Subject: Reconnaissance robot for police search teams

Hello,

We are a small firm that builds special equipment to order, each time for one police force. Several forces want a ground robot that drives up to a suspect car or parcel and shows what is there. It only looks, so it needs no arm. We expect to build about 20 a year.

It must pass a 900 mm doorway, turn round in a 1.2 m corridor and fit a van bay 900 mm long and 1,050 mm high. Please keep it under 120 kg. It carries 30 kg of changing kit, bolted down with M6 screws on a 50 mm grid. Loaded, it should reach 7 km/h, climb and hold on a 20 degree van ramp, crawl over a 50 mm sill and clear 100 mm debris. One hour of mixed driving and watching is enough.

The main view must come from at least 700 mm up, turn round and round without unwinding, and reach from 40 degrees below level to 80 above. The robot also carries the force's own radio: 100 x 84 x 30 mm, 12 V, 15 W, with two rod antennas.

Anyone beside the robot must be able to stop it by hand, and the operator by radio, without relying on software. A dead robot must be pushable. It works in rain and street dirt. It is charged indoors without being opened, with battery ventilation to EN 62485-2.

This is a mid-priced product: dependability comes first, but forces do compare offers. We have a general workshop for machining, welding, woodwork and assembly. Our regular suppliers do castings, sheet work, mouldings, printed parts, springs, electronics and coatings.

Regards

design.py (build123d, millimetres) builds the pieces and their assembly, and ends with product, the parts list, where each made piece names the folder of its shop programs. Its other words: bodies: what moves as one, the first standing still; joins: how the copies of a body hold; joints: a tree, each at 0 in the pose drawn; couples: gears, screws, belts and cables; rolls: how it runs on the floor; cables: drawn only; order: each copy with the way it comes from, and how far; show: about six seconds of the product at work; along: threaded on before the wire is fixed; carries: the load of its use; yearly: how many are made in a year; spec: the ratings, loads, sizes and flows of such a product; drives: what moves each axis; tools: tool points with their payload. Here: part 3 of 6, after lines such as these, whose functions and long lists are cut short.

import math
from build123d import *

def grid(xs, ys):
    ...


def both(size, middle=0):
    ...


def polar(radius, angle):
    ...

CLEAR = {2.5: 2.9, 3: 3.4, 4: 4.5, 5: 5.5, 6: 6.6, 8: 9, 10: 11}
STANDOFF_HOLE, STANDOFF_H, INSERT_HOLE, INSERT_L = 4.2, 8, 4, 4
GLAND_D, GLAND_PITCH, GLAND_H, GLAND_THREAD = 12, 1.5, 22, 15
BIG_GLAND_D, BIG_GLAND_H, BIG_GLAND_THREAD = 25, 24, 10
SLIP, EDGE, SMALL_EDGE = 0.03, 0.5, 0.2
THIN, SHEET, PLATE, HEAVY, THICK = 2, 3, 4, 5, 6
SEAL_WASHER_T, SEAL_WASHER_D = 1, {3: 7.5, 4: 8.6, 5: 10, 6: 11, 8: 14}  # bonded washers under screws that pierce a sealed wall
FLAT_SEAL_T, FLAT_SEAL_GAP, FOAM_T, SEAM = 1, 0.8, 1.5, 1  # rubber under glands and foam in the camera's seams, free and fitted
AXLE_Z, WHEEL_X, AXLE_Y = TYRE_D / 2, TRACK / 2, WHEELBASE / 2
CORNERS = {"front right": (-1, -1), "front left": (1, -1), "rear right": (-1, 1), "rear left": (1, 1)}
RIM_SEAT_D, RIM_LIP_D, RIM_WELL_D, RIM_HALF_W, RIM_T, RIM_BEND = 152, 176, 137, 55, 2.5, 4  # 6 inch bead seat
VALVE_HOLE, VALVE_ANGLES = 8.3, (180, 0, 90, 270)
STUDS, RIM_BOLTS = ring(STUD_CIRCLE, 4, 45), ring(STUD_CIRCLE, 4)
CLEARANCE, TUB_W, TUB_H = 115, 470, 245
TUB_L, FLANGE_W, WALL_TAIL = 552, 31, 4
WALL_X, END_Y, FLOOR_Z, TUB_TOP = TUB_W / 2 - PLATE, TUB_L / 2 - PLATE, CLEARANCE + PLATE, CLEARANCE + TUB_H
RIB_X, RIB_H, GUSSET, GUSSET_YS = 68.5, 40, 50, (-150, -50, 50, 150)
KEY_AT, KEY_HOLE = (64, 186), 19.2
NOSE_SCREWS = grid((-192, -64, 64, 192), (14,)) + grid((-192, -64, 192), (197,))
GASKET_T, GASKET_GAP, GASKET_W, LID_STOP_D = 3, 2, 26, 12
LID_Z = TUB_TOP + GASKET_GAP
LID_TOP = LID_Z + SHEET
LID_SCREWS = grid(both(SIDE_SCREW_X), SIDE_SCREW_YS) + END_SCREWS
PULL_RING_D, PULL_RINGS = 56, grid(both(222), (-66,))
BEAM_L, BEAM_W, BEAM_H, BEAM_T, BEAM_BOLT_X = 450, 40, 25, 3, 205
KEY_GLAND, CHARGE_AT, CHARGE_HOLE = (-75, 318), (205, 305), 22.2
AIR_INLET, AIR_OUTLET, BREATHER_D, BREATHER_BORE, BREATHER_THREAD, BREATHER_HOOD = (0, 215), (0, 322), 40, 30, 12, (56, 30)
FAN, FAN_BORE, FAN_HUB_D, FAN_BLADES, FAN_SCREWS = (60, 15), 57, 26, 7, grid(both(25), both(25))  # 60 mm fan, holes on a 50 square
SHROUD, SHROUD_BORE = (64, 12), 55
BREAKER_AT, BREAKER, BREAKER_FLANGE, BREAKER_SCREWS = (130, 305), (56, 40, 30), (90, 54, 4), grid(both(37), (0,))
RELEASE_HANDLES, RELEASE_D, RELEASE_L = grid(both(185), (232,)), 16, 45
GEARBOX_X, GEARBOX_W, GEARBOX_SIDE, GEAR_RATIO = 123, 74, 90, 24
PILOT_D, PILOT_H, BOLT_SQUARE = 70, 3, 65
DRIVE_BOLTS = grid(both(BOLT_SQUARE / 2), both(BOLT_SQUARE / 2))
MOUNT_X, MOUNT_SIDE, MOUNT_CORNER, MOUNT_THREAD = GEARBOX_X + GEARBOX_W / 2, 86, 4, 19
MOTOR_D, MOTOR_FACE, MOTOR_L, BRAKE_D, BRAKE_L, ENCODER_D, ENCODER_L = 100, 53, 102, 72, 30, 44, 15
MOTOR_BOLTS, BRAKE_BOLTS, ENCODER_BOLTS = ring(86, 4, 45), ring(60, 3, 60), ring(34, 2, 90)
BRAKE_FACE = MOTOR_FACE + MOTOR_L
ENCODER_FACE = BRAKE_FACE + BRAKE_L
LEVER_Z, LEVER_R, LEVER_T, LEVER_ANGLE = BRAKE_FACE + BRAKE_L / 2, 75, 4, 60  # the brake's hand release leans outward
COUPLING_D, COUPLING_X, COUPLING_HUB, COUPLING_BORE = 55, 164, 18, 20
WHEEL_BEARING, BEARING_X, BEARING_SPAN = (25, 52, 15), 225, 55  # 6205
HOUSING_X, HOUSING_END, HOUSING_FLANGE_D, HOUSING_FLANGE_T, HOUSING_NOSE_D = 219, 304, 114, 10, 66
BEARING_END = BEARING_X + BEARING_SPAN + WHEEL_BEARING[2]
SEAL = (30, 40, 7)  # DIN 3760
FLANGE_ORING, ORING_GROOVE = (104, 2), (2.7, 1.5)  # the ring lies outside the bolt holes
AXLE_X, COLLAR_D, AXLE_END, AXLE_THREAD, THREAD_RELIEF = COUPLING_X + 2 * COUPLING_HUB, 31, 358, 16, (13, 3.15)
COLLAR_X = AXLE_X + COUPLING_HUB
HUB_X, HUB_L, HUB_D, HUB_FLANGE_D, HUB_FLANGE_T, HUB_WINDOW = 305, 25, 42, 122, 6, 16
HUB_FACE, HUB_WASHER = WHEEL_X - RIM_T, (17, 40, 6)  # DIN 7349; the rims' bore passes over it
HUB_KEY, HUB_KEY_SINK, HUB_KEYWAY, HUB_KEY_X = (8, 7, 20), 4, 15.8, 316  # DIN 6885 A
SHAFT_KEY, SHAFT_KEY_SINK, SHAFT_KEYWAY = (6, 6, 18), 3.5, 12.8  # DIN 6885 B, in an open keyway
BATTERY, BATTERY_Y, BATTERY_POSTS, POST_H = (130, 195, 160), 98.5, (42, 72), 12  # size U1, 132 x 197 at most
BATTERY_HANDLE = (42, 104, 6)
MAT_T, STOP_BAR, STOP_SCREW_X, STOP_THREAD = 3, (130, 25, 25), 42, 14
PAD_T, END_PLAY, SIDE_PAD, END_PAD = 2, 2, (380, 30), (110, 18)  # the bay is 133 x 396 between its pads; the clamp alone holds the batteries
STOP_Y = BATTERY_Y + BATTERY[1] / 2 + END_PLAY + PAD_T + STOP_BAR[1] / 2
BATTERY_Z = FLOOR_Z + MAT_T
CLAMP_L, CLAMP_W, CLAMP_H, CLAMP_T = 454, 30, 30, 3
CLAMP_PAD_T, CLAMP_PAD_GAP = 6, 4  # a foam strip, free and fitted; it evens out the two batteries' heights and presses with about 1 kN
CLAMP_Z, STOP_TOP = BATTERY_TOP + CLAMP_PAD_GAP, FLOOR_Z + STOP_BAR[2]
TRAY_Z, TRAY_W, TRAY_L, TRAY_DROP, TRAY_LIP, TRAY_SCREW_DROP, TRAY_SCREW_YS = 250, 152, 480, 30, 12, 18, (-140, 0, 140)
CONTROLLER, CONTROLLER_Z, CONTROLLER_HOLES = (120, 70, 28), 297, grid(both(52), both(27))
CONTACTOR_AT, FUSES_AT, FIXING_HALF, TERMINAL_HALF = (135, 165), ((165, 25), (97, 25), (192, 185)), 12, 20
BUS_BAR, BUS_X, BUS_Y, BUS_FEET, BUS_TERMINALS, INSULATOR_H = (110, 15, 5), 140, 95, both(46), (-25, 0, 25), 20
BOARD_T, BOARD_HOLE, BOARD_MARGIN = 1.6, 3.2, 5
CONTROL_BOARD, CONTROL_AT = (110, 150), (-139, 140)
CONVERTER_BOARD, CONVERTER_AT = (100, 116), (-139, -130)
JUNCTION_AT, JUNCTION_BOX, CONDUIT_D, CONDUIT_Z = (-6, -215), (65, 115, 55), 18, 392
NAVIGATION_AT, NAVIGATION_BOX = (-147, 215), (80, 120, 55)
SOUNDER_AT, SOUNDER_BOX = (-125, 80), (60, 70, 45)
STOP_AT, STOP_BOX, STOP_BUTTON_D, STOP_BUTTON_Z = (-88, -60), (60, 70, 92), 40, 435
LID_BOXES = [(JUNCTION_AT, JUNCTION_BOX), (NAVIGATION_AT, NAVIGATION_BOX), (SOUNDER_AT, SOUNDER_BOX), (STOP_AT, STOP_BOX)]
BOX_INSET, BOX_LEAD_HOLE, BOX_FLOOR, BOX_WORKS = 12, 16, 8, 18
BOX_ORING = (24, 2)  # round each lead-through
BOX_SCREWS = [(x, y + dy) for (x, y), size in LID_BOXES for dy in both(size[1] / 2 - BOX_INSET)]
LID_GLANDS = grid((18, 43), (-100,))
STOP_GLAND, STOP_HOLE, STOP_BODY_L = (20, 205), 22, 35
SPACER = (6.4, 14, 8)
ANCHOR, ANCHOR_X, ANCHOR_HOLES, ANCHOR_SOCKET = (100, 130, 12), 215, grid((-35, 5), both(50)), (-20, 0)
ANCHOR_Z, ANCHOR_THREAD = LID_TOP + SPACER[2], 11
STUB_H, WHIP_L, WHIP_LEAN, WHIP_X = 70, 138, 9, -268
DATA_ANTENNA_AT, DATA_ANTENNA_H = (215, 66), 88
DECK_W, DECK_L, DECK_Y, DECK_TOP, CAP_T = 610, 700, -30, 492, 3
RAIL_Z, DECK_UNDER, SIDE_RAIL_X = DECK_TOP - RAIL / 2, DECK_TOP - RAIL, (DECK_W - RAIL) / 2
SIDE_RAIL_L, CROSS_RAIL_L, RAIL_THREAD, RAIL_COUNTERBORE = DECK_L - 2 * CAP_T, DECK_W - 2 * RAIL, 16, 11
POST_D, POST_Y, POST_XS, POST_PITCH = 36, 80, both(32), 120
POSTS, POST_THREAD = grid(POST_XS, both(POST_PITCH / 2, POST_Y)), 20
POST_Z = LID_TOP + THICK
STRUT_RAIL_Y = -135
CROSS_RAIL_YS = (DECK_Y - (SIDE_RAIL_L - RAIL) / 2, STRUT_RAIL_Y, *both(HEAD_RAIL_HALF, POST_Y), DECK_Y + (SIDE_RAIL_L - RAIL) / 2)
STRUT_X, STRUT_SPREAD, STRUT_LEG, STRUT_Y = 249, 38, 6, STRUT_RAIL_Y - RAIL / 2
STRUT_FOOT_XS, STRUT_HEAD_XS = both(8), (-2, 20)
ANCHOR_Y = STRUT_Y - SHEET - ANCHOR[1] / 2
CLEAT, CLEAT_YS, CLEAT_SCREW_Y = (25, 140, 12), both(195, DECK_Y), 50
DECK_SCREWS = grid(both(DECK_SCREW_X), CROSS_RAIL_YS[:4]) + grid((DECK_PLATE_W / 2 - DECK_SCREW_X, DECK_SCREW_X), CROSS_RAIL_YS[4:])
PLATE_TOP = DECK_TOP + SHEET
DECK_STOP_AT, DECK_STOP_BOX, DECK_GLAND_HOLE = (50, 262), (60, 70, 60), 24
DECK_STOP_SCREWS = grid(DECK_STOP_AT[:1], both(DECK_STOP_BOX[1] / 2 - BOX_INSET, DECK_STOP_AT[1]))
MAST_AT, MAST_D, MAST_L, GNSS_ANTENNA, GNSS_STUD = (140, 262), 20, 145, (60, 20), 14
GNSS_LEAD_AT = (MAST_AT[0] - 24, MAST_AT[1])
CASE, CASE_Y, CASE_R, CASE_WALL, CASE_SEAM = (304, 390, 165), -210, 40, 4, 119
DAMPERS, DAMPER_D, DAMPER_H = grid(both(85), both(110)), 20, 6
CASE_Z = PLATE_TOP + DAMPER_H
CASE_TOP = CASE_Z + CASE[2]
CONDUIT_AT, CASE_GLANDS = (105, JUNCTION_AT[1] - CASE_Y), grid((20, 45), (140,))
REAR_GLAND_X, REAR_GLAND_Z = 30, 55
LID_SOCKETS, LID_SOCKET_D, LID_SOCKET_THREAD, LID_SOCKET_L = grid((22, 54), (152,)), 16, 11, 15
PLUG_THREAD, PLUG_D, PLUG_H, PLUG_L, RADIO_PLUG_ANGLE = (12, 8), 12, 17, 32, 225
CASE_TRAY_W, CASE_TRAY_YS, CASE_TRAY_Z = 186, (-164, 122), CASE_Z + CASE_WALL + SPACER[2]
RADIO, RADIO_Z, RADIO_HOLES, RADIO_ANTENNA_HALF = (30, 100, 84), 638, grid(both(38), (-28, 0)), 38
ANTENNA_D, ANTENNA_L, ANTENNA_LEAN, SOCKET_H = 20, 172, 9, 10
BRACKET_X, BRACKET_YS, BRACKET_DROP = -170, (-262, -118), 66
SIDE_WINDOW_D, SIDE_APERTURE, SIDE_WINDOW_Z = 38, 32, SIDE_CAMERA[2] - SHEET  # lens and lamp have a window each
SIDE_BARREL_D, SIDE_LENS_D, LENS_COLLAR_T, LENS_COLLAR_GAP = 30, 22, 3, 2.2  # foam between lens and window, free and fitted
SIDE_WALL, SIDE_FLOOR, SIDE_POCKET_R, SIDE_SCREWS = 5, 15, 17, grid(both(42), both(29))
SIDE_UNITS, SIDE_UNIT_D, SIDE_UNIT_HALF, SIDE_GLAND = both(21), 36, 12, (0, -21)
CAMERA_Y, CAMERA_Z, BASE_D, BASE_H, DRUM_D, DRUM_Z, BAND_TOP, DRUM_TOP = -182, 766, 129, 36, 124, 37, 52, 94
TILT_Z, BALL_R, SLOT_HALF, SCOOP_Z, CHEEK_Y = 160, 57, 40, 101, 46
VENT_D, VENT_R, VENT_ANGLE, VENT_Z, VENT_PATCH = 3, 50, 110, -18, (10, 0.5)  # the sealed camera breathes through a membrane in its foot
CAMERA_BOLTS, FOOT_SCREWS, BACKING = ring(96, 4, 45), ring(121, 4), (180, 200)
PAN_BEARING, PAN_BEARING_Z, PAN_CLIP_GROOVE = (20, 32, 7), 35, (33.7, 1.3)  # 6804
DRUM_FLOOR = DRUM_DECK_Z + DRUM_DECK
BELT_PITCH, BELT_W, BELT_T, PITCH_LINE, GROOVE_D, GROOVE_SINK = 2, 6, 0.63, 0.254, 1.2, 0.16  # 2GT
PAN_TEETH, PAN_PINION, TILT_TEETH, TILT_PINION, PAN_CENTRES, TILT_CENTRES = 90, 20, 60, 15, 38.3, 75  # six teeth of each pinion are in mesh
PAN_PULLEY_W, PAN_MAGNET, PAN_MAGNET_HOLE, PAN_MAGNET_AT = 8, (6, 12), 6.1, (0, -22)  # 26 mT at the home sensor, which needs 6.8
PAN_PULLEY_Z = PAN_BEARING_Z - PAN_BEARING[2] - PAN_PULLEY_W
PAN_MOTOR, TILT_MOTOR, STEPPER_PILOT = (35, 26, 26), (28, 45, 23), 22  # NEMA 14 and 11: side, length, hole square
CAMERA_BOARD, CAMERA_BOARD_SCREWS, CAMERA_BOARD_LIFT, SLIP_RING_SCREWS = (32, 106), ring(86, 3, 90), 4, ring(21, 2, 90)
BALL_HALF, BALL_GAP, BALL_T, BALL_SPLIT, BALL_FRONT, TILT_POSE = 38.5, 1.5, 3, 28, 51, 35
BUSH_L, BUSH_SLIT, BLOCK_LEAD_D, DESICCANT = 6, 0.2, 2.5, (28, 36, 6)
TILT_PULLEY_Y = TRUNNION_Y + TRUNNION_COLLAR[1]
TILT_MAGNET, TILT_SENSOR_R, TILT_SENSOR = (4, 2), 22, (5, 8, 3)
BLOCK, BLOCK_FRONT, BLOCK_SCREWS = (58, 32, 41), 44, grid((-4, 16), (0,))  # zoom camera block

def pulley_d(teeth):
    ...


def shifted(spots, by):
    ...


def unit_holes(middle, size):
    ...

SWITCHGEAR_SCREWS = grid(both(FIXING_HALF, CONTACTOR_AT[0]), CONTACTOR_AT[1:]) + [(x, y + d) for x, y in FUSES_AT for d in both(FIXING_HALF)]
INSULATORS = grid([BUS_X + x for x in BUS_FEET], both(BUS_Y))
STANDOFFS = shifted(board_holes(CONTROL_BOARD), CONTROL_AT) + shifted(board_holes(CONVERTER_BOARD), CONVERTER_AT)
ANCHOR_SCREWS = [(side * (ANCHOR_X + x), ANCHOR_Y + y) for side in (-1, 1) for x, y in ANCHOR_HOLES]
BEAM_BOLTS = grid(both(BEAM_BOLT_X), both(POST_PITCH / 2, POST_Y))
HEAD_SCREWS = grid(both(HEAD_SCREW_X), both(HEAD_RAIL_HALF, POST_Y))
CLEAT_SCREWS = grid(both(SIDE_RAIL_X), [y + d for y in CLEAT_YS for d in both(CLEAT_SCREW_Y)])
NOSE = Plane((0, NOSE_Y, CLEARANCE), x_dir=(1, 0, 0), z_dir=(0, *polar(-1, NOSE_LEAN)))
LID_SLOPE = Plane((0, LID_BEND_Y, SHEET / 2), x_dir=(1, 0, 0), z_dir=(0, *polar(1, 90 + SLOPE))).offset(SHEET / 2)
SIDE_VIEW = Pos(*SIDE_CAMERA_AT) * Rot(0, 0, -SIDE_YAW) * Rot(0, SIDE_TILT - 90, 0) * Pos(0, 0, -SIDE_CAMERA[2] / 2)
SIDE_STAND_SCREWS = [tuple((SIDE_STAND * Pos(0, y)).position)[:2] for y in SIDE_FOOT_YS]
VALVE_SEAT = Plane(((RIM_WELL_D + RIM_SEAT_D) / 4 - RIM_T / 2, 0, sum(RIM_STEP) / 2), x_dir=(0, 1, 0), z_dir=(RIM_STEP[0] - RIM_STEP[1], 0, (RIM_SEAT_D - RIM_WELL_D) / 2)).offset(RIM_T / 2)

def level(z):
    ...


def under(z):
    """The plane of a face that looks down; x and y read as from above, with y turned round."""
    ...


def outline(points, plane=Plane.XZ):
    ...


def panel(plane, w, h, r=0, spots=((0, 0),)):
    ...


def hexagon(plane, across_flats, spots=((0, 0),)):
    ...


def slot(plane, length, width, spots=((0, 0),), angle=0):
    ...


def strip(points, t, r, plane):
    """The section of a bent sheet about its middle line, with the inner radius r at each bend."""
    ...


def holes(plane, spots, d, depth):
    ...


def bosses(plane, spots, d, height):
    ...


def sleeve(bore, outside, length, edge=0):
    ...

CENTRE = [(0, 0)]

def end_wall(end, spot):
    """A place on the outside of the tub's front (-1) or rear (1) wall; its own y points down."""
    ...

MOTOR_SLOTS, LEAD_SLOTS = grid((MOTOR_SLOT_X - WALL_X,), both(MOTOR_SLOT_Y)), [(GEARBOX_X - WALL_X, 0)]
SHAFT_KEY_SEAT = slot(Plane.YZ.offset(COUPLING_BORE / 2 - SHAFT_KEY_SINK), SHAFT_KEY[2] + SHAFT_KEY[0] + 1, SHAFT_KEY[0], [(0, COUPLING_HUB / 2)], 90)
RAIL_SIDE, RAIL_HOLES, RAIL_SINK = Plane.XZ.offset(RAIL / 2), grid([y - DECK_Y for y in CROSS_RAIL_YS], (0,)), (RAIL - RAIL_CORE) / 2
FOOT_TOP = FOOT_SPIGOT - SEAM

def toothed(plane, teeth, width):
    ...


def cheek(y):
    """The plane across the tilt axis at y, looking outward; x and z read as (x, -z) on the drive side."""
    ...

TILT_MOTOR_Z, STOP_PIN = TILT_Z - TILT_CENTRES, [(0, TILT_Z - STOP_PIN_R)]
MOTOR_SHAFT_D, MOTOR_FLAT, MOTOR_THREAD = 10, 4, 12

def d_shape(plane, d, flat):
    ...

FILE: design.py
def make_gearbox_case():
    side = Plane.XZ.offset(GEARBOX_W / 2)
    with BuildPart() as part:
        extrude(panel(side, GEARBOX_SIDE, GEARBOX_SIDE, 8), -GEARBOX_W)
        bosses(side.offset(PILOT_H), CENTRE, PILOT_D - SLIP, -GEARBOX_W - 2 * PILOT_H)
        bosses(level(GEARBOX_SIDE / 2), CENTRE, MOTOR_D, MOTOR_FACE - GEARBOX_SIDE / 2)
        holes(Plane.XZ.offset(26), CENTRE, 68, 52)
        holes(side.offset(PILOT_H), CENTRE, COUPLING_BORE + 0.05, GEARBOX_W + 2 * PILOT_H)
        holes(level(MOTOR_FACE), CENTRE, 19.05, MOTOR_FACE)
        holes(level(48.05), CENTRE, 28.1, 10.1)
        holes(side, DRIVE_BOLTS, CLEAR[8], GEARBOX_W)
        holes(level(MOTOR_FACE), MOTOR_BOLTS, 5, MOTOR_THREAD)
    return part.part


def make_gearbox_output():
    with BuildPart() as part:
        bosses(level(-GEARBOX_W / 2 - PILOT_H), CENTRE, COUPLING_BORE - SLIP, COUPLING_X + COUPLING_HUB - GEARBOX_X + GEARBOX_W / 2 + PILOT_H)
        bosses(level(-25.95), CENTRE, 64, 15.95)
        bosses(level(20), CENTRE, 26, 5.95)
        extrude(Pos(0, 0, COUPLING_X - GEARBOX_X) * SHAFT_KEY_SEAT, SHAFT_KEY[1], mode=Mode.SUBTRACT)
    return part.part


def make_gearbox_input():
    with BuildPart() as part:
        bosses(level(16), CENTRE, 19, MOTOR_FACE - 17)
        bosses(level(38), CENTRE, 28, 10)
        extrude(d_shape(level(32), MOTOR_SHAFT_D, MOTOR_FLAT), MOTOR_FACE, mode=Mode.SUBTRACT)
    return part.part


def make_motor_stator():
    with BuildPart() as part:
        bosses(level(MOTOR_FACE), CENTRE, MOTOR_D, MOTOR_L)
        chamfer(part.edges().filter_by(GeomType.CIRCLE).sort_by(Axis.Z)[-1], 2)
        for z in (MOTOR_FACE + 12, BRAKE_FACE - 22):
            add(Pos(0, 0, z) * sleeve(MOTOR_D - 2, MOTOR_D + 2, 1), mode=Mode.SUBTRACT)
        holes(level(BRAKE_FACE - 12), CENTRE, 72, MOTOR_L - 22)
        holes(level(BRAKE_FACE), CENTRE, MOTOR_SHAFT_D + 0.05, MOTOR_L)
        holes(level(BRAKE_FACE), MOTOR_BOLTS, CLEAR[5], MOTOR_L)
        holes(level(BRAKE_FACE), BRAKE_BOLTS, 4, 8)
    return part.part


def make_motor_rotor():
    with BuildPart() as part:
        extrude(d_shape(level(32), MOTOR_SHAFT_D, MOTOR_FLAT), ENCODER_FACE + ENCODER_L - 35)
        bosses(level(MOTOR_FACE), CENTRE, MOTOR_SHAFT_D, MOTOR_L)
        bosses(level(MOTOR_FACE + 10.05), CENTRE, 16, MOTOR_L - 22.1)
        bosses(level(MOTOR_FACE + 16), CENTRE, 70, 52)
        bosses(level(MOTOR_FACE + 72), CENTRE, 30, 14)
    return part.part


def make_brake():
    with BuildPart() as part:
        bosses(level(BRAKE_FACE), CENTRE, BRAKE_D, BRAKE_L)
        holes(level(BRAKE_FACE + 9), CENTRE, 52, 5)
        holes(level(ENCODER_FACE), CENTRE, 16, BRAKE_L)
        holes(level(ENCODER_FACE), BRAKE_BOLTS, CLEAR[4], BRAKE_L)
        holes(level(ENCODER_FACE), ENCODER_BOLTS, 3, 8)
    return part.part


def make_brake_lever():
    """A yoke on two pivots; drawn toward the encoder, it lifts the armature off the disc."""
    band = BRAKE_D / 2 + 0.5
    with BuildPart() as part:
        add(Pos(0, 0, LEVER_Z - 5) * sleeve(2 * band, 2 * band + 6, 10))
        extrude(panel(level(LEVER_Z), BRAKE_D, 2 * BRAKE_D, spots=[(-BRAKE_D / 2 - 5, 0)]), 5, both=True, mode=Mode.SUBTRACT)
        extrude(panel(level(LEVER_Z), LEVER_R - band + 6, 12, spots=[((LEVER_R + band + 8) / 2, 0)]), LEVER_T / 2, both=True)
        for side in (-1, 1):
            bosses(Plane.XZ.offset(side * BRAKE_D / 2), [(0, LEVER_Z)], 6, side * 5)
        holes(level(LEVER_Z + LEVER_T / 2), [(LEVER_R, 0)], 2.5, LEVER_T)
    return part.part


def make_release_handle():
    """Pulled out and twisted, it stays out; its switch is then open."""
    with BuildPart() as part:
        revolve(outline([(0, -RELEASE_L), (RELEASE_D / 2, -RELEASE_L), (RELEASE_D / 2, 0), (12, 0), (12, 3), (9, 6), (4, 6), (4, 26), (0, 26)]), Axis.Z)
        extrude(slot(level(22), 60, 14), 12)
        fillet(part.edges().group_by(Axis.Z)[-1], 3)
    return part.part


def shaft_disc(z, d, thickness, hub):
    with BuildPart() as part:
        bosses(level(z), CENTRE, d, thickness)
        bosses(level(z - 2), CENTRE, hub, thickness + 4)
        extrude(d_shape(level(z - 2), MOTOR_SHAFT_D, MOTOR_FLAT), thickness + 4, mode=Mode.SUBTRACT)
    return part.part


def make_brake_disc():
    return shaft_disc(BRAKE_FACE + 4.1, 50, 4.8, 15)


def make_encoder():
    with BuildPart() as part:
        bosses(level(ENCODER_FACE), CENTRE, ENCODER_D, ENCODER_L)
        holes(level(ENCODER_FACE + ENCODER_L - 2), CENTRE, 27, ENCODER_L - 4)
        holes(level(ENCODER_FACE + 2), CENTRE, MOTOR_SHAFT_D + 1, 2)
        holes(level(ENCODER_FACE + ENCODER_L), ENCODER_BOLTS, CLEAR[3], ENCODER_L)
    return part.part


def make_encoder_disc():
    return shaft_disc(ENCODER_FACE + 4.5, 25, 1, 15)


JAW, JAW_H, SPIDER_CORE = 27, 16, 27


def jaws(start, width, height, z, inner):
    for k in range(4):
        jaw = Solid.revolve(outline([(inner / 2, z), (COUPLING_D / 2 - 1, z), (COUPLING_D / 2 - 1, z + height), (inner / 2, z + height)]).face(), width, Axis.Z)
        add(Rot(0, 0, start + 90 * k) * jaw)


def make_coupling_hub():
    with BuildPart() as part:
        add(sleeve(COUPLING_BORE, COUPLING_D, COUPLING_HUB, EDGE))
        jaws(22.5 - JAW / 2, JAW, JAW_H, COUPLING_HUB, SPIDER_CORE + 1)
        extrude(panel(Plane.XY, SHAFT_KEYWAY, SHAFT_KEY[0], spots=[(SHAFT_KEYWAY / 2, 0)]), COUPLING_HUB, mode=Mode.SUBTRACT)
        holes(Plane.YZ.offset(COUPLING_D), [(0, COUPLING_HUB / 2)], 5, COUPLING_D)
    return part.part


def make_spider():
    with BuildPart() as part:
        add(sleeve(21, SPIDER_CORE, COUPLING_HUB))
        for start in (0, 45):
            jaws(start - (45 - JAW) / 2, 45 - JAW, COUPLING_HUB - 4, 2, SPIDER_CORE - 2)
    return part.part


# Bought electrical units


def make_battery():
    w, l, h = BATTERY
    with BuildPart() as part:
        extrude(panel(Plane.XY, w, l, 6), h)
        with BuildSketch(level(h - 22)):
            Rectangle(w + 2, l + 2)
            RectangleRounded(w - 2, l - 2, 5, mode=Mode.SUBTRACT)
        extrude(amount=1.5, mode=Mode.SUBTRACT)
        bosses(level(h), grid(BATTERY_POSTS[:1], both(BATTERY_POSTS[1])), 16, POST_H - 4)
        extrude(hexagon(level(h + POST_H - 4), 10, grid(BATTERY_POSTS[:1], both(BATTERY_POSTS[1]))), 4)
        extrude(panel(level(h), w / 2, BATTERY_HANDLE[1] + BATTERY_HANDLE[2], 3, [(5 - w / 4, 0)]), -BATTERY_HANDLE[2] - 1, mode=Mode.SUBTRACT)
    return part.part


def make_battery_handle():
    """It lies folded down in the battery's cover."""
    reach, span, t = BATTERY_HANDLE
    with BuildPart() as part:
        extrude(strip([(0, -span / 2), (-reach, -span / 2), (-reach, span / 2), (0, span / 2)], t, t, level(BATTERY[2] - t - 1)), t, dir=(0, 0, 1))
    return part.part


def make_controller():
    l, w, h = CONTROLLER
    with BuildPart() as part:
        extrude(panel(Plane.XY, l, w, 3), 10)
        extrude(panel(level(10), l - 30, w, 2), h - 10)
        extrude(panel(level(10), 15, 40, spots=grid(both((l - 15) / 2), (0,))), h - 10)
        extrude(panel(level(h), 3, 30, spots=grid([6 * k for k in range(-6, 7)], (0,))), -8, mode=Mode.SUBTRACT)
        holes(under(0), CONTROLLER_HOLES, 4, 8)
    return part.part


CONTACTOR, FUSE_HOLDER, STUD_H = (66, 40, 32), (60, 22, 16), 10


def make_breaker():
    """Its flange lies on z = 0, with trip button and reset lever outside and the studs inside."""
    back, face, studs = under(-BREAKER[2]), level(BREAKER_FLANGE[2]), grid(both(TERMINAL_HALF), (0,))
    with BuildPart() as part:
        extrude(panel(Plane.XY, *BREAKER_FLANGE[:2], 6), BREAKER_FLANGE[2])
        extrude(panel(Plane.XY, *BREAKER[:2], 4), -BREAKER[2])
        extrude(panel(face, BREAKER[0] - 6, BREAKER[1], 4), 8)
        extrude(slot(face.offset(8), 34, 7, [(0, 8)]), 8)
        bosses(face.offset(8), [(0, -9)], 11, 4)
        bosses(back, studs, 6, STUD_H)
        extrude(hexagon(back, 10, studs), 5)
        holes(face, BREAKER_SCREWS, CLEAR[5], BREAKER_FLANGE[2])
    return part.part

def make_breaker_seal():
    with BuildPart() as part:
        extrude(panel(Plane.XY, *BREAKER_FLANGE[:2], 6), FLAT_SEAL_T)
        extrude(panel(Plane.XY, *BREAKER[:2], 4), FLAT_SEAL_T, mode=Mode.SUBTRACT)
        holes(level(FLAT_SEAL_T), BREAKER_SCREWS, CLEAR[5], FLAT_SEAL_T)
    return part.part


def make_switchgear(size, cover):
    with BuildPart() as part:
        extrude(panel(Plane.XY, *size[:2], 4), size[2])
        extrude(panel(level(size[2]), 22, size[1] - 6, 3), cover)
        bosses(level(size[2]), grid(both(TERMINAL_HALF), (0,)), 6, STUD_H)
        extrude(hexagon(level(size[2]), 10, grid(both(TERMINAL_HALF), (0,))), 5)
        holes(under(0), grid(both(FIXING_HALF), (0,)), 4, 8)
    return part.part


def make_insulator():
    with BuildPart() as part:
        extrude(hexagon(Plane.XY, 15), INSULATOR_H)
        holes(under(0), CENTRE, 5, 8)
        holes(level(INSULATOR_H), CENTRE, 5, 8)
    return part.part


def make_fan():
    """Frame, struts and impeller are drawn as one"""
    side, t = FAN
    with BuildPart() as part:
        extrude(panel(Plane.XY, side, side, 4), t)
        holes(level(t), CENTRE, FAN_BORE, t)
        holes(level(t), FAN_SCREWS, CLEAR[4], t)
        bosses(level(1), CENTRE, FAN_HUB_D, t - 1)
        for angle in (0, 90):
            extrude(slot(level(t), side - 1, 3, angle=angle), -2)
        add([Rot(0, 0, k * 360 / FAN_BLADES) * Pos(FAN_HUB_D / 2 - 2, 0, t / 2 - 0.5) * Rot(45, 0, 0) * Solid.make_box(16, 11, 1, Plane((0, -5.5, -0.5))) for k in range(FAN_BLADES)])
    return part.part


KEY_BODY, CHARGE_BODY = (19, 30, 30), (22, 22, 30)  # thread, length behind the bezel, bezel


def make_key_switch():
    d, length, bezel = KEY_BODY
    with BuildPart() as part:
        revolve(outline([(0, -length), (d / 2, -length), (d / 2, 0), (bezel / 2, 0), (bezel / 2, 2), (bezel / 2 - 4, 6), (7, 6), (7, 5), (0, 5)]), Axis.Z)
        extrude(panel(level(5), 3, 12), -10, mode=Mode.SUBTRACT)
    return part.part


def make_charge_socket():
    d, length, bezel = CHARGE_BODY
    with BuildPart() as part:
        revolve(outline([(0, -length), (d / 2, -length), (d / 2, 0), (bezel / 2, 0), (bezel / 2, 3), (d / 2, 3), (d / 2, 4), (d / 2 + 2, 4), (d / 2 + 2, 12), (d / 2, 14), (0, 14)]), Axis.Z)
    return part.part


def make_pull_ring():
    r = PULL_RING_D / 2
    with BuildPart() as part:
        revolve(outline([(0, -12), (3, -12), (3, 0), (r, 0), (r - 2, 5), (r - 5, 5), (r - 7, 1.5), (0, 1.5)]), Axis.Z)
        with Locations((0, 0, 3)):
            Torus(r - 12, 2.2)
            Box(2 * r - 14, 6, 4, rotation=(0, 0, -20))
    return part.part


def sealed_box(size, works=True, gland=False):
    """A box with a screwed cover, its works under the cover, and underneath two tapped holes and a sealed lead-through or a gland's thread."""
    w, l, h = size
    with BuildPart() as part:
        extrude(panel(Plane.XY, w, l, 5), h)
        fillet(part.edges().group_by(Axis.Z)[-1], 2)
        with BuildSketch(level(h - 10)):
            Rectangle(w + 2, l + 2)
            RectangleRounded(w - 1.2, l - 1.2, 4.4, mode=Mode.SUBTRACT)
        extrude(amount=0.8, mode=Mode.SUBTRACT)
        extrude(panel(level(BOX_FLOOR), w - 6, l - 6, 3), h - BOX_FLOOR - 6, mode=Mode.SUBTRACT)
        if works:
            extrude(panel(level(h - 5), w - 24, l - 24), 5 - BOX_WORKS)
        holes(level(h), grid(both(w / 2 - 7), both(l / 2 - 7)), 6, 2)
        holes(under(0), grid((0,), both(l / 2 - BOX_INSET)), 4, 7)
        holes(level(BOX_FLOOR), CENTRE, GLAND_D if gland else BOX_LEAD_HOLE, BOX_FLOOR)
        if not gland:
            add(sleeve(*both(ORING_GROOVE[0], sum(BOX_ORING)), ORING_GROOVE[1]), mode=Mode.SUBTRACT)
    return part.part


AERIAL_SOCKET, GNSS_SOCKET, AERIAL_SOCKET_L, RADIO_PLUG, RADIO_PLUG_L = (35, 36), (15, 36), 8, (-15, -28), 14


def make_junction_box():
    with BuildPart() as part:
        add(sealed_box(JUNCTION_BOX))
        for side in (-1, 1):
            bosses(Plane.YZ.offset(side * JUNCTION_BOX[0] / 2), [AERIAL_SOCKET], 8, side * AERIAL_SOCKET_L)  # SMA sockets with their plugs
        extrude(panel(Plane.YZ.offset(JUNCTION_BOX[0] / 2), 34, 34, spots=[(0, CONDUIT_Z - LID_TOP - 2)]), -9)
        holes(Plane.YZ.offset(JUNCTION_BOX[0] / 2), [(0, CONDUIT_Z - LID_TOP)], BIG_GLAND_D, 9)
    return part.part


def make_navigation_box():
    with BuildPart() as part:
        add(sealed_box(NAVIGATION_BOX))
        bosses(Plane.YZ.offset(NAVIGATION_BOX[0] / 2), [AERIAL_SOCKET, GNSS_SOCKET], 8, AERIAL_SOCKET_L)  # SMA sockets with their plugs
    return part.part


def make_sounder():
    with BuildPart() as part:
        add(sealed_box(SOUNDER_BOX))
        extrude(slot(Plane.YZ.offset(-SOUNDER_BOX[0] / 2), 46, 3, grid((0,), (13, 19, 25, 31))), 2, mode=Mode.SUBTRACT)  # a membrane closes the slots
    return part.part


def make_stop_box():
    with BuildPart() as part:
        add(sealed_box(STOP_BOX, works=False))
        holes(Plane.YZ.offset(3 - STOP_BOX[0] / 2), [(0, STOP_BUTTON_Z - LID_TOP)], STOP_HOLE, 3)  # 22 mm panel hole
    return part.part


def make_deck_stop_box():
    with BuildPart() as part:
        add(sealed_box(DECK_STOP_BOX, works=False, gland=True))
        holes(level(DECK_STOP_BOX[2]), CENTRE, STOP_HOLE, BOX_WORKS)
    return part.part


def make_stop_button():
    r, body = STOP_BUTTON_D / 2, STOP_HOLE / 2
    with BuildPart() as part:
        revolve(outline([(0, -STOP_BODY_L), (body, -STOP_BODY_L), (body, 0), (14.5, 0), (14.5, 10), (9, 10), (9, 17), (r, 19), (r, 27), (r - 5, 31), (0, 33)]), Axis.Z)
    return part.part


def make_stub_antenna(height, stud):
    with BuildPart() as part:
        revolve(outline([(0, -stud), (3, -stud), (3, 0), (7, 0), (7, 5), (5, 7), (4.5, 30), (2.5, height - 2), (1.5, height), (0, height)]), Axis.Z)
    return part.part


def make_gnss_antenna():
    d, h = GNSS_ANTENNA
    with BuildPart() as part:
        bosses(Plane.XY, CENTRE, d, h)
        fillet(part.edges().sort_by(Axis.Z)[-1], h / 2)
        bosses(under(0), CENTRE, 8, GNSS_STUD)
    return part.part


def make_whip():
    foot = 10
    with BuildPart() as part:
        revolve(outline([(0, -6), (2.5, -6), (2.5, 0), (6, 0), (6, foot - 3), (3, foot + 2), (0, foot + 2)]), Axis.Z)
        wire = Solid.revolve(outline([(0, -2), (1, -2), (1, WHIP_L - 22), (2.8, WHIP_L - 19), (2.8, WHIP_L - 12), (0, WHIP_L - foot)]).face(), 360, Axis.Z)
        add(Pos(0, 0, foot) * Rot(0, -WHIP_LEAN, 0) * wire)
    return part.part


def make_case_unit(size):
    with BuildPart() as part:
        extrude(panel(Plane.XY, *size[:2], 3), size[2])
        extrude(panel(level(size[2]), 14, 12, spots=grid(both(size[0] / 2 - 15), both(size[1] / 2 - 12))), -6, mode=Mode.SUBTRACT)
        holes(under(0), unit_holes((0, 0), size), 4, 8)
    return part.part


def make_radio():
    """Its back lies on x = 0."""
    t, w, h = RADIO
    with BuildPart() as part:
        extrude(panel(Plane.YZ, w, h, 5), -t)
        extrude(panel(Plane.YZ.offset(-t), w, 3, spots=grid((0,), [-7 * k for k in range(1, 6)])), 3, mode=Mode.SUBTRACT)
        bosses(level(h / 2), grid((-t / 2,), both(RADIO_ANTENNA_HALF)), 16, SOCKET_H)  # N sockets
        bosses(Plane.XZ.offset(-w / 2), [RADIO_PLUG], 12, -RADIO_PLUG_L)
        holes(Plane.YZ, RADIO_HOLES, 4, 8)
    return part.part


def make_lid_socket():
    """It is fitted from behind the wall; its flange lies on z = 0."""
    with BuildPart() as part:
        extrude(hexagon(Plane.XY, LID_SOCKET_D + 5), -3)
        bosses(level(-LID_SOCKET_L), CENTRE, LID_SOCKET_D - 2, LID_SOCKET_L)
        bosses(Plane.XY, CENTRE, LID_SOCKET_D, LID_SOCKET_THREAD)
        holes(level(LID_SOCKET_THREAD), CENTRE, *PLUG_THREAD)
    return part.part


def make_angled_plug():
    """Its coupling ring ends on z = 0, and its lead leaves along +X."""
    d, length = PLUG_THREAD
    with BuildPart() as part:
        bosses(under(0), CENTRE, d, length - 1)
        bosses(Plane.XY, CENTRE, d + 3, 8)
        bosses(Plane.XY, CENTRE, PLUG_D + 1, PLUG_H + PLUG_D / 2 + 1)
        fillet(part.edges().sort_by(Axis.Z)[-1], 2)
        revolve(outline([(0, PLUG_H), (0, PLUG_H + PLUG_D / 2 - 1), (PLUG_L / 2, PLUG_H + PLUG_D / 2 - 1), (PLUG_L, PLUG_H + 3.5), (PLUG_L, PLUG_H)]), Axis((0, 0, PLUG_H), (1, 0, 0)))
    return part.part


def make_radio_knob():
    with BuildPart() as part:
        revolve(outline([(0, 0), (10, 0), (10, 3), (8, 3), (8, 9), (6, 10), (6, 8), (0, 8)]), Axis.Z)
    return part.part


def make_antenna(lean):
    knee = SOCKET_H + 12
    with BuildPart() as part:
        revolve(outline([(8, 0), (10.5, 0), (10.5, SOCKET_H + 4), (8, knee), (0, knee), (0, SOCKET_H), (8, SOCKET_H)]), Axis.Z)
        rod = Solid.revolve(outline([(0, -4), (7, -4), (ANTENNA_D / 2, 3), (ANTENNA_D / 2, ANTENNA_L - 2), (ANTENNA_D / 2 - 2, ANTENNA_L), (0, ANTENNA_L)]).face(), 360, Axis.Z)
        add(Pos(0, 0, knee) * Rot(0, -lean, 0) * rod)
    return part.part


def make_side_unit(body, lens):
    """It reaches into the bezel, and ends 1 mm behind its window."""
    length = SIDE_WINDOW_Z - SIDE_FLOOR - 1
    with BuildPart() as part:
        bosses(Plane.XY, CENTRE, SIDE_UNIT_D, body)
        bosses(Plane.XY, CENTRE, SIDE_BARREL_D, SIDE_WINDOW_Z - SIDE_FLOOR - LENS_COLLAR_GAP)
        bosses(Plane.XY, CENTRE, lens, length)
        holes(level(length), CENTRE, lens - 5, 2)
        holes(under(0), grid((0,), both(SIDE_UNIT_HALF)), 3, 7)
    return part.part


# Bought units of the pan-tilt camera

STEPPER_SHAFT_D, STEPPER_FLAT, PINION_HUB_D, PINION_HUB_L, PINION_W = 5, 2, {PAN_PINION: 16, TILT_PINION: 13}, 6, 7


def make_stepper(size, screw):
    """Its face lies on z = 0 and its shaft points up."""
    side, length, square = size
    with BuildPart() as part:
        extrude(panel(Plane.XY, side, side), -length)
        chamfer(part.edges().filter_by(Axis.Z), side / 12)
        bosses(Plane.XY, CENTRE, STEPPER_PILOT - SLIP, 1.5)
        holes(level(-5), CENTRE, side / 2 + 0.4, length - 10)
        holes(level(1.5), CENTRE, STEPPER_SHAFT_D + 0.05, length + 1.5)
        holes(Plane.XY, grid(both(square / 2), both(square / 2)), screw, 5)
    return part.part


def make_stepper_rotor(size, shaft):
    side, length, _ = size
    with BuildPart() as part:
        bosses(level(-length), CENTRE, STEPPER_SHAFT_D, length + 2)
        extrude(d_shape(level(2), STEPPER_SHAFT_D, STEPPER_FLAT), shaft - 2)
        bosses(level(5.05 - length), CENTRE, side / 2, length - 10.1)
    return part.part


def make_pinion(teeth):
    hub = PINION_HUB_D[teeth]
    with BuildPart() as part:
        toothed(Plane.XY, teeth, PINION_W)
        bosses(Plane.XY, CENTRE, hub, -PINION_HUB_L)
        bosses(level(PINION_W), CENTRE, hub, 0.6)
        holes(level(PINION_W + 1), CENTRE, STEPPER_SHAFT_D, PINION_W + PINION_HUB_L + 1)
        holes(Plane.YZ.offset(hub), [(0, -PINION_HUB_L / 2)], 3, hub)
    return part.part


def make_belt(teeth, pinion, centres):
    """Round the large pulley at the origin and the pinion on -X."""
    def loop(more):
        big, small = pulley_d(teeth) / 2 + more, pulley_d(pinion) / 2 + more
        angle = 90 + math.degrees(math.asin((big - small) / centres))
        (x0, y0), (x1, y1) = polar(big, angle), polar(small, angle)
        with BuildSketch() as sketch:
            with BuildLine():
                ThreePointArc((x0, -y0), (big, 0), (x0, y0))
                Line((x0, y0), (x1 - centres, y1))
                ThreePointArc((x1 - centres, y1), (-centres - small, 0), (x1 - centres, -y1))
                Line((x1 - centres, -y1), (x0, -y0))
            make_face()
        return sketch.sketch

    with BuildPart() as part:
        extrude(loop(BELT_T), BELT_W)
        extrude(loop(0), BELT_W, mode=Mode.SUBTRACT)
    return part.part


SLIP_RING_H, SLIP_RING_STUB = 29, (5, 8)


def make_slip_ring():
    with BuildPart() as part:
        bosses(Plane.XY, CENTRE, 28, 3)
        bosses(Plane.XY, CENTRE, 12.4, SLIP_RING_H)
        holes(level(SLIP_RING_H - 2), CENTRE, 8.1, SLIP_RING_H - 7)
        holes(level(SLIP_RING_H), CENTRE, SLIP_RING_STUB[0] + 0.05, 2)
        holes(level(3), SLIP_RING_SCREWS, CLEAR[3], 3)
    return part.part


def make_slip_ring_rotor():
    with BuildPart() as part:
        bosses(level(5.05), CENTRE, 8, SLIP_RING_H - 7.1)
        bosses(level(6), CENTRE, SLIP_RING_STUB[0], SLIP_RING_H - 6 + SLIP_RING_STUB[1])
    return part.part


def make_spindle_nut():
    with BuildPart() as part:
        add(sleeve(PAN_BEARING[0], 32, 6))
        with PolarLocations(16, 4):
            Box(4, 4, 12, mode=Mode.SUBTRACT)
    return part.part


def make_camera_block():
    l, w, h = BLOCK
    with BuildPart() as part:
        extrude(panel(Plane.YZ.offset(BLOCK_FRONT - l), w, h, 2), l - 6)
        bosses(Plane.YZ.offset(BLOCK_FRONT - 6), CENTRE, w - 1, 6)
        holes(Plane.YZ.offset(BLOCK_FRONT), CENTRE, w - 7, 2)
        holes(under(-h / 2), BLOCK_SCREWS, 3, 5)
    return part.part


def make_vent_patch():
    with BuildPart() as part:
        bosses(Plane.XY, CENTRE, *VENT_PATCH)
    return part.part


def make_desiccant():
    with BuildPart() as part:
        extrude(panel(Plane.YZ.offset(BLOCK_FRONT - BLOCK[0]), *DESICCANT[:2], 3), -DESICCANT[2])
    return part.part


def make_tilt_sensor():
    with BuildPart() as part:
        extrude(panel(Plane.XY, *TILT_SENSOR[:2]), TILT_SENSOR[2])
    return part.part


# Where the copies stand

CAMERA = Pos(0, CAMERA_Y, CAMERA_Z)
HEAD = CAMERA * Rot(0, 0, 180)
BALL = HEAD * Pos(0, 0, TILT_Z) * Rot(0, TILT_POSE, 0)
CASE_AT = Pos(0, CASE_Y, CASE_Z)
RADIO_AT = Pos(BRACKET_X, CASE_Y, RADIO_Z)
FLIP = Rot(180, 0, 0)
AXLES = [Plane((0, y * AXLE_Y, AXLE_Z), x_dir=(0, 0, 1), z_dir=(x, 0, 0)).location for x, y in CORNERS.values()]
MOTORS = [Plane((x * GEARBOX_X, y * AXLE_Y, AXLE_Z), x_dir=(0, 0, 1), z_dir=(0, -y, 0)).location for x, y in CORNERS.values()]
BRAKES = [motor * Rot(0, 0, -2 * LEVER_ANGLE * (x == y)) for motor, (x, y) in zip(MOTORS, CORNERS.values())]
PAN_MOTOR_AT = CAMERA * Pos(-PAN_CENTRES, 0, BASE_H + THIN) * FLIP
TILT_MOTOR_AT = HEAD * cheek(SLOT_HALF).location * Pos(0, -TILT_MOTOR_Z)
PAN_PINION_AT = CAMERA * Pos(-PAN_CENTRES, 0, PAN_PULLEY_Z + (PAN_PULLEY_W - PINION_W) / 2)
TILT_PINION_AT = TILT_MOTOR_AT * Pos(0, 0, TILT_PULLEY_Y - SLOT_HALF)
TRUNNIONS = [BALL * Rot(-90, 0, 0), BALL * Rot(90, 0, 0)]
CONTROLLERS = [Plane((x * WALL_X, 0, CONTROLLER_Z), x_dir=(0, 1, 0), z_dir=(-x, 0, 0)).location for x in (-1, 1)]


def on(spots, z, frame=Location()):
    """Copies that look up from the level z."""
    return [frame * Pos(x, y, z) for x, y in spots]


def below(spots, z, frame=Location()):
    """Copies that look down from the level z."""
    return [frame * Pos(x, y, z) * FLIP for x, y in spots]


def each(frames, places):
    return [frame * place for frame in frames for place in places]


def lifted(places, by):
    return [place * Pos(0, 0, by) for place in places]


def facing(point, way):
    return Plane(point, z_dir=way).location


def on_walls(spots, x, way=1):
    return [facing((side * x, y, z), (side * way, 0, 0)) for side in (-1, 1) for y, z in spots]


def stations(*xs):
    return each(AXLES, [Pos(0, 0, x) for x in xs])


def key_at(x, shaft, sink):
    return Pos(shaft / 2 - sink, 0, x)


TRAY_SCREWS = grid(TRAY_SCREW_YS, (TRAY_Z - TRAY_SCREW_DROP,))
STRUT_HEAD_SCREWS = [side * (STRUT_X + x) for side in (-1, 1) for x in STRUT_HEAD_XS]
COUPLING_HUBS = [Pos(0, 0, COUPLING_X), Pos(0, 0, COLLAR_X) * FLIP]
REAR_GLAND_PLACE = CASE_AT * facing((REAR_GLAND_X, CASE[1] / 2, REAR_GLAND_Z), (0, 1, 0))
CHARGE_PLACE, BREAKER_PLACE, KEY_PLACE = end_wall(1, CHARGE_AT).location, end_wall(1, BREAKER_AT).location, end_wall(-1, KEY_GLAND).location
BREATHER_PLACES, RELEASE_PLACES = [end_wall(-1, AIR_INLET).location, end_wall(1, AIR_OUTLET).location], [end_wall(1, spot).location for spot in RELEASE_HANDLES]
FAN_SEAT = BREATHER_PLACES[0] * Pos(0, 0, -PLATE) * FLIP
SOCKET_SEATS = on(LID_SOCKETS, CASE[2] - CASE_WALL, CASE_AT)
GLAND_SEATS = on(LID_GLANDS + [STOP_GLAND], LID_TOP) + below(CASE_GLANDS, 0, CASE_AT) + [REAR_GLAND_PLACE] + below([SIDE_GLAND], 0, SIDE_VIEW) + [KEY_PLACE] + below([DECK_STOP_AT], PLATE_TOP)
CONDUIT_SEATS = [facing((JUNCTION_AT[0] + JUNCTION_BOX[0] / 2, JUNCTION_AT[1], CONDUIT_Z), (1, 0, 0)), *below([CONDUIT_AT], 0, CASE_AT)]
TRAYS = [Pos(-WALL_X, 0, TRAY_Z) * Rot(0, 0, 180), Pos(WALL_X, 0, TRAY_Z)]
SEALED_SCREWS = {
    "Beam screw": on(BEAM_BOLTS, LID_TOP),
    "Housing screw": each(AXLES, on(DRIVE_BOLTS, TUB_W / 2 + HOUSING_FLANGE_T)),
    "Floor screw": below(grid(both(STOP_SCREW_X), both(STOP_Y)), CLEARANCE),
    "Breaker screw": on(BREAKER_SCREWS, FLAT_SEAL_GAP + BREAKER_FLANGE[2], BREAKER_PLACE),
    "Fan screw": on(FAN_SCREWS, 0, BREATHER_PLACES[0]),
    "Controller screw": on_walls(shifted(CONTROLLER_HOLES, (0, CONTROLLER_Z)), TUB_W / 2),
    "Tray screw": on_walls(TRAY_SCREWS, TUB_W / 2),
    "Box screw": below(BOX_SCREWS, LID_Z),
    "Anchor screw": below(ANCHOR_SCREWS, LID_Z),
    "Post foot screw": below(POSTS, LID_Z - BEAM_T),
    "Data antenna": on([DATA_ANTENNA_AT], LID_TOP),
    "Camera bolt": below(shifted(CAMERA_BOLTS, (0, CAMERA_Y)), CASE_TOP - CASE_WALL - SHEET),
    "Side unit screw": below(grid(SIDE_UNITS, both(SIDE_UNIT_HALF)), 0, SIDE_VIEW),
}
BOARD_Z = TRAY_Z - THIN + STANDOFF_H
CASE_BOARD_Z, CAMERA_BOARD_Z, HEAD_BOARD_Z = CASE_TRAY_Z + STANDOFF_H, FOOT_TOP + CAMERA_BOARD_LIFT, DRUM_FLOOR + CAMERA_BOARD_LIFT
COVER_FRAMES = [HEAD, HEAD * Rot(0, 0, 180)]
ALONG_Y = Rot(0, 0, 90)
OUTER_RIMS = [wheel * Rot(0, 0, angle) for wheel, angle in zip(stations(WHEEL_X), VALVE_ANGLES)]

PLACES = {
    **{name: lifted(seats, SEAL_WASHER_T) for name, seats in SEALED_SCREWS.items()},
    **{f"{name} seal": seats for name, seats in SEALED_SCREWS.items()},
    "Tub floor": [Pos(0, 0, CLEARANCE)],
    "Left wall": [Pos(WALL_X, 0, CLEARANCE)],
    "Right wall": [Pos(-WALL_X, 0, CLEARANCE)],
    "Rib": [Pos(x, 0, FLOOR_Z) * Plane.YZ.location for x in (-RIB_X - PLATE, RIB_X)],
    "Gusset": [Plane((side * WALL_X, y - side * PLATE / 2, FLOOR_Z), x_dir=(-side, 0, 0), z_dir=(0, side, 0)).location for side in (-1, 1) for y in GUSSET_YS],
    "Nose frame": on(CENTRE, -SHEET - PLATE, NOSE.location),
    "Nose plate": on(CENTRE, -SHEET, NOSE.location),
    "Nose nut": below(NOSE_SCREWS, -SHEET - PLATE, NOSE.location),
    "Nose screw": on(NOSE_SCREWS, 0, NOSE.location),
    "Key switch": on([KEY_AT], 0, NOSE.location),
    "Key switch nut": below([KEY_AT], -SHEET, NOSE.location),
    "Charge socket": lifted([CHARGE_PLACE], FLAT_SEAL_GAP),
    "Charge socket seal": [CHARGE_PLACE],
    "Charge socket nut": below(CENTRE, -PLATE, CHARGE_PLACE),
    "Breather": lifted(BREATHER_PLACES, FLAT_SEAL_GAP),
    "Breather mat": lifted(BREATHER_PLACES, FLAT_SEAL_GAP),
    "Breather seal": BREATHER_PLACES,
    "Breather nut": each(BREATHER_PLACES, below(CENTRE, -PLATE)),
    "Fan shroud": [FAN_SEAT],
    "Fan": lifted([FAN_SEAT], SHROUD[1]),
    "Fan nut": on(FAN_SCREWS, SHROUD[1] + FAN[1], FAN_SEAT),
    "Release handle": lifted(RELEASE_PLACES, FLAT_SEAL_GAP),
    "Release handle seal": RELEASE_PLACES,
    "Release handle nut": each(RELEASE_PLACES, below(CENTRE, -PLATE)),
    "Flange nut": below(LID_SCREWS, TUB_TOP - PLATE),
    "Corner seal": [Pos(x, y, TUB_TOP) * Rot(0, 0, 180 * (x < 0)) for x, y in grid(both(WALL_X), both(TUB_L / 2 + FLANGE_W - GASKET_W / 2))],
    "Lid gasket": on(CENTRE, TUB_TOP),
    "Lid stop": on(LID_SCREWS, TUB_TOP),
    "Lid": on(CENTRE, LID_Z),
    "Lid screw": on(LID_SCREWS, LID_TOP),
    "Lid beam": below(grid((0,), both(POST_PITCH / 2, POST_Y)), LID_Z),
    "Beam nut": below(BEAM_BOLTS, LID_Z - BEAM_T),
    "Pull ring": on(PULL_RINGS, 0, Pos(0, 0, LID_Z) * LID_SLOPE.location),
    "Pull ring nut": below(PULL_RINGS, -SHEET, Pos(0, 0, LID_Z) * LID_SLOPE.location),
    # Wheel drives, corner by corner
    "Motor mount": stations(MOUNT_X),
    "Gearbox case": MOTORS,
    "Gearbox input": MOTORS,
    "Gearbox output": stations(GEARBOX_X),
    "Gearbox screw": each(AXLES, below(DRIVE_BOLTS, GEARBOX_X - GEARBOX_W / 2)),
    "Motor stator": MOTORS,
    "Motor rotor": MOTORS,
    "Motor screw": each(MOTORS, on(MOTOR_BOLTS, BRAKE_FACE)),
    "Brake": BRAKES,
    "Brake lever": each(BRAKES, [Rot(0, 0, LEVER_ANGLE)]),
    "Brake disc": MOTORS,
    "Brake screw": each(MOTORS, on(BRAKE_BOLTS, ENCODER_FACE)),
    "Encoder": BRAKES,
    "Encoder disc": MOTORS,
    "Encoder screw": each(BRAKES, on(ENCODER_BOLTS, ENCODER_FACE + ENCODER_L)),
    "Coupling hub": each(AXLES, COUPLING_HUBS),
    "Coupling key": each(AXLES, [key_at(x + COUPLING_HUB / 2, COUPLING_BORE, SHAFT_KEY_SINK) for x in (COUPLING_X, AXLE_X)]),
    "Coupling screw": each(each(AXLES, COUPLING_HUBS), [facing((COUPLING_BORE / 2 - SHAFT_KEY_SINK + SHAFT_KEY[1] + 12, 0, COUPLING_HUB / 2), (1, 0, 0))]),
    "Spider": stations(COUPLING_X + COUPLING_HUB),
    "Bearing housing": stations(HOUSING_X),
    "Housing O-ring": stations(TUB_W / 2 + ORING_GROOVE[1] / 2),
    "Wheel bearing outer": stations(BEARING_X, BEARING_X + BEARING_SPAN),
    "Wheel bearing inner": stations(BEARING_X, BEARING_X + BEARING_SPAN),
    "Inner spacer": stations(BEARING_X + WHEEL_BEARING[2]),
    "Outer spacer": stations(BEARING_X + WHEEL_BEARING[2]),
    "Housing circlip": stations(BEARING_X - 2),
    "Shaft seal": stations(HOUSING_END - SEAL[2] - 1),
    "Seal sleeve": stations(BEARING_END),
    "Axle": stations(AXLE_X),
    "Hub key": each(AXLES, [key_at(HUB_KEY_X, WHEEL_BEARING[0], HUB_KEY_SINK)]),
    "Hub": stations(HUB_X),
    "Hub washer": stations(HUB_X + HUB_L),
    "Hub nut": stations(HUB_X + HUB_L + HUB_WASHER[2]),
    "Wheel stud": each(AXLES, below(STUDS, HUB_FACE - HUB_FLANGE_T)),
    "Wheel nut": each(AXLES, on(STUDS, WHEEL_X + RIM_T)),
    "Inner rim": each(AXLES, below(CENTRE, WHEEL_X)),
    "Outer rim": OUTER_RIMS,
    "Valve": each(OUTER_RIMS, [VALVE_SEAT.location]),
    "Inner tube": OUTER_RIMS,
    "Rim screw": each(AXLES, below(RIM_BOLTS, HUB_FACE)),
    "Rim nut": each(AXLES, on(RIM_BOLTS, WHEEL_X + RIM_T)),
    "Tyre": stations(WHEEL_X),
    # Batteries and electrics
    "Battery mat": on(CENTRE, FLOOR_Z),
    "Battery stop": on(grid((0,), both(STOP_Y)), FLOOR_Z),
    "Side pad": [Plane((side * RIB_X, 0, FLOOR_Z + RIB_H / 2 + MAT_T), x_dir=(0, 1, 0), z_dir=(-side, 0, 0)).location for side in (-1, 1)],
    "End pad": [Plane((0, y, BATTERY_Z + END_PAD[1] / 2), x_dir=(1, 0, 0), z_dir=(0, -math.copysign(1, y), 0)).location for y in both(STOP_Y - STOP_BAR[1] / 2)],
    "Battery": on(grid((0,), both(BATTERY_Y)), BATTERY_Z),
    "Battery handle": on(grid((0,), both(BATTERY_Y)), BATTERY_Z),
    "Clamp tube": on(grid((0,), both(STOP_Y)), STOP_TOP),
    "Clamp pad": [Pos(0, 0, CLAMP_Z - CLAMP_PAD_T) * ALONG_Y],
    "Battery clamp": [Pos(0, 0, CLAMP_Z) * ALONG_Y],
    "Battery bolt": on(grid((0,), both(STOP_Y)), CLAMP_Z + CLAMP_T),
    "Motor controller": CONTROLLERS,
    "Board tray": TRAYS[:1],
    "Power tray": TRAYS[1:],
    "Motor lead grommet": each(TRAYS, on(MOTOR_SLOTS, 0)),
    "Signal lead grommet": each(TRAYS, on(LEAD_SLOTS, 0)),
    "Tray nut": on_walls(TRAY_SCREWS, WALL_X - THIN, -1),
    "Standoff": on(STANDOFFS, TRAY_Z - THIN),
    "Control board": on([CONTROL_AT], BOARD_Z),
    "Converter board": on([CONVERTER_AT], BOARD_Z),
    "Board screw": on(STANDOFFS, BOARD_Z + BOARD_T),
    "Breaker": lifted([BREAKER_PLACE], FLAT_SEAL_GAP),
    "Breaker seal": [BREAKER_PLACE],
    "Breaker nut": below(BREAKER_SCREWS, -PLATE, BREAKER_PLACE),
    "Contactor": on([CONTACTOR_AT], TRAY_Z),
    "Fuse holder": each(on(FUSES_AT[:2], TRAY_Z), [ALONG_Y]),
    "Small fuse holder": each(on(FUSES_AT[2:], TRAY_Z), [ALONG_Y]),
    "Switchgear screw": below(SWITCHGEAR_SCREWS, TRAY_Z - THIN),
    "Insulator": on(INSULATORS, TRAY_Z),
    "Insulator screw": below(INSULATORS, TRAY_Z - THIN),
    "Bus bar": on(grid((BUS_X,), both(BUS_Y)), TRAY_Z + INSULATOR_H),
    "Bus bar screw": on(INSULATORS, TRAY_Z + INSULATOR_H + BUS_BAR[2]),
    "Terminal screw": on(grid([BUS_X + x for x in BUS_TERMINALS], both(BUS_Y)), TRAY_Z + INSULATOR_H + BUS_BAR[2]),
    # Fittings on the lid
    "Junction box": on([JUNCTION_AT], LID_TOP),
    "Navigation unit": on([NAVIGATION_AT], LID_TOP),
    "Sounder": on([SOUNDER_AT], LID_TOP),
    "Stop box": on([STOP_AT], LID_TOP),
    "Stop button": [facing((STOP_AT[0] - STOP_BOX[0] / 2, STOP_AT[1], STOP_BUTTON_Z), (-1, 0, 0))],
    "Box O-ring": on([spot for spot, _ in LID_BOXES], LID_TOP + ORING_GROOVE[1] / 2),
    "Box grommet": below([spot for spot, _ in LID_BOXES], LID_Z),
    "Conduit gland": lifted(CONDUIT_SEATS, FLAT_SEAL_GAP),
    "Conduit seal": CONDUIT_SEATS,

    "Conduit nut": on([CONDUIT_AT], CASE_WALL, CASE_AT),
    "Gland": lifted(GLAND_SEATS, FLAT_SEAL_GAP),
    "Gland seal": GLAND_SEATS,
    "Gland nut": below(LID_GLANDS + [STOP_GLAND], LID_Z) + on(CASE_GLANDS, CASE_WALL, CASE_AT) + below(CENTRE, -CASE_WALL, REAR_GLAND_PLACE) + below(CENTRE, -PLATE, KEY_PLACE),
    "Spacer": on(ANCHOR_SCREWS, LID_TOP) + on(CLEAT_SCREWS, DECK_TOP) + on(DAMPERS, CASE_WALL, CASE_AT),
    "Anchor plate": [Pos(x, ANCHOR_Y, ANCHOR_Z + ANCHOR[2] / 2) * Rot(0, 180 * (x < 0), 0) for x in both(ANCHOR_X)],
    "Stub antenna": on(shifted([ANCHOR_SOCKET], (ANCHOR_X, ANCHOR_Y)), ANCHOR_Z + ANCHOR[2]),
    "Data antenna nut": below([DATA_ANTENNA_AT], LID_Z),
    "Strut": [Plane((side * STRUT_X, STRUT_Y - SHEET * (side < 0), ANCHOR_Z + ANCHOR[2] / 2), x_dir=(side, 0, 0), z_dir=(0, -side, 0)).location for side in (-1, 1)],
    "Strut foot screw": [facing((side * (STRUT_X + x), STRUT_Y, ANCHOR_Z + ANCHOR[2] / 2), (0, 1, 0)) for side in (-1, 1) for x in STRUT_FOOT_XS],
    "Strut head screw": [facing((x, STRUT_Y - SHEET, RAIL_Z), (0, -1, 0)) for x in STRUT_HEAD_SCREWS],
    # Pedestal and deck
    "Foot plate": on([(0, POST_Y)], LID_TOP),
    "Post": on(POSTS, POST_Z),
    "Head plate": on([(0, POST_Y)], DECK_UNDER - THICK),
    "Post head screw": on(POSTS, DECK_UNDER),
    "Head plate screw": below(HEAD_SCREWS, DECK_UNDER - THICK),
    "Side rail": [Pos(x, DECK_Y, RAIL_Z) * ALONG_Y * Rot(180 * (x < 0), 0, 0) for x in both(SIDE_RAIL_X)],
    "Cross rail": on(grid((0,), CROSS_RAIL_YS), RAIL_Z),
    "Rail screw": on_walls(grid(CROSS_RAIL_YS, (RAIL_Z,)), DECK_W / 2 - RAIL_SINK),
    "Rail cap": [facing((x, DECK_Y + end * SIDE_RAIL_L / 2, RAIL_Z), (0, end, 0)) for end in (-1, 1) for x in both(SIDE_RAIL_X)],
    "Cross rail nut": on(DECK_SCREWS + SIDE_STAND_SCREWS[1:] + [(WHIP_X, STRUT_RAIL_Y)], DECK_TOP) + below(HEAD_SCREWS, DECK_UNDER) + [Pos(x, STRUT_Y, RAIL_Z) * Rot(90, 0, 0) for x in STRUT_HEAD_SCREWS],
    "Side rail nut": each(on(CLEAT_SCREWS, DECK_TOP), [ALONG_Y]),
    "Cleat": on(grid(both(SIDE_RAIL_X), CLEAT_YS), DECK_TOP + SPACER[2]),
    "Cleat screw": on(CLEAT_SCREWS, DECK_TOP + SPACER[2] + CLEAT[2]),
    "Whip antenna": on([(WHIP_X, STRUT_RAIL_Y)], DECK_TOP),
    "Deck plate": on(CENTRE, DECK_TOP),
    "Deck screw": on(DECK_SCREWS, PLATE_TOP),
    "Deck stop box": on([DECK_STOP_AT], PLATE_TOP),
    "Deck stop button": on([DECK_STOP_AT], PLATE_TOP + DECK_STOP_BOX[2]),
    "Deck stop screw": below(DECK_STOP_SCREWS, DECK_TOP),
    "Mast": on([MAST_AT], PLATE_TOP),
    "Mast screw": below([MAST_AT], DECK_TOP),
    "GNSS antenna": on([MAST_AT], PLATE_TOP + MAST_L),
    "Deck grommet": on([GNSS_LEAD_AT], PLATE_TOP),
    # Case
    "Case damper": on(DAMPERS, -DAMPER_H, CASE_AT),
    "Damper nut": below(DAMPERS, DECK_TOP - CASE_Z, CASE_AT) + on(DAMPERS, CASE_TRAY_Z + THIN - CASE_Z, CASE_AT),
    "Case base": [CASE_AT],
    "Case lid": [CASE_AT],
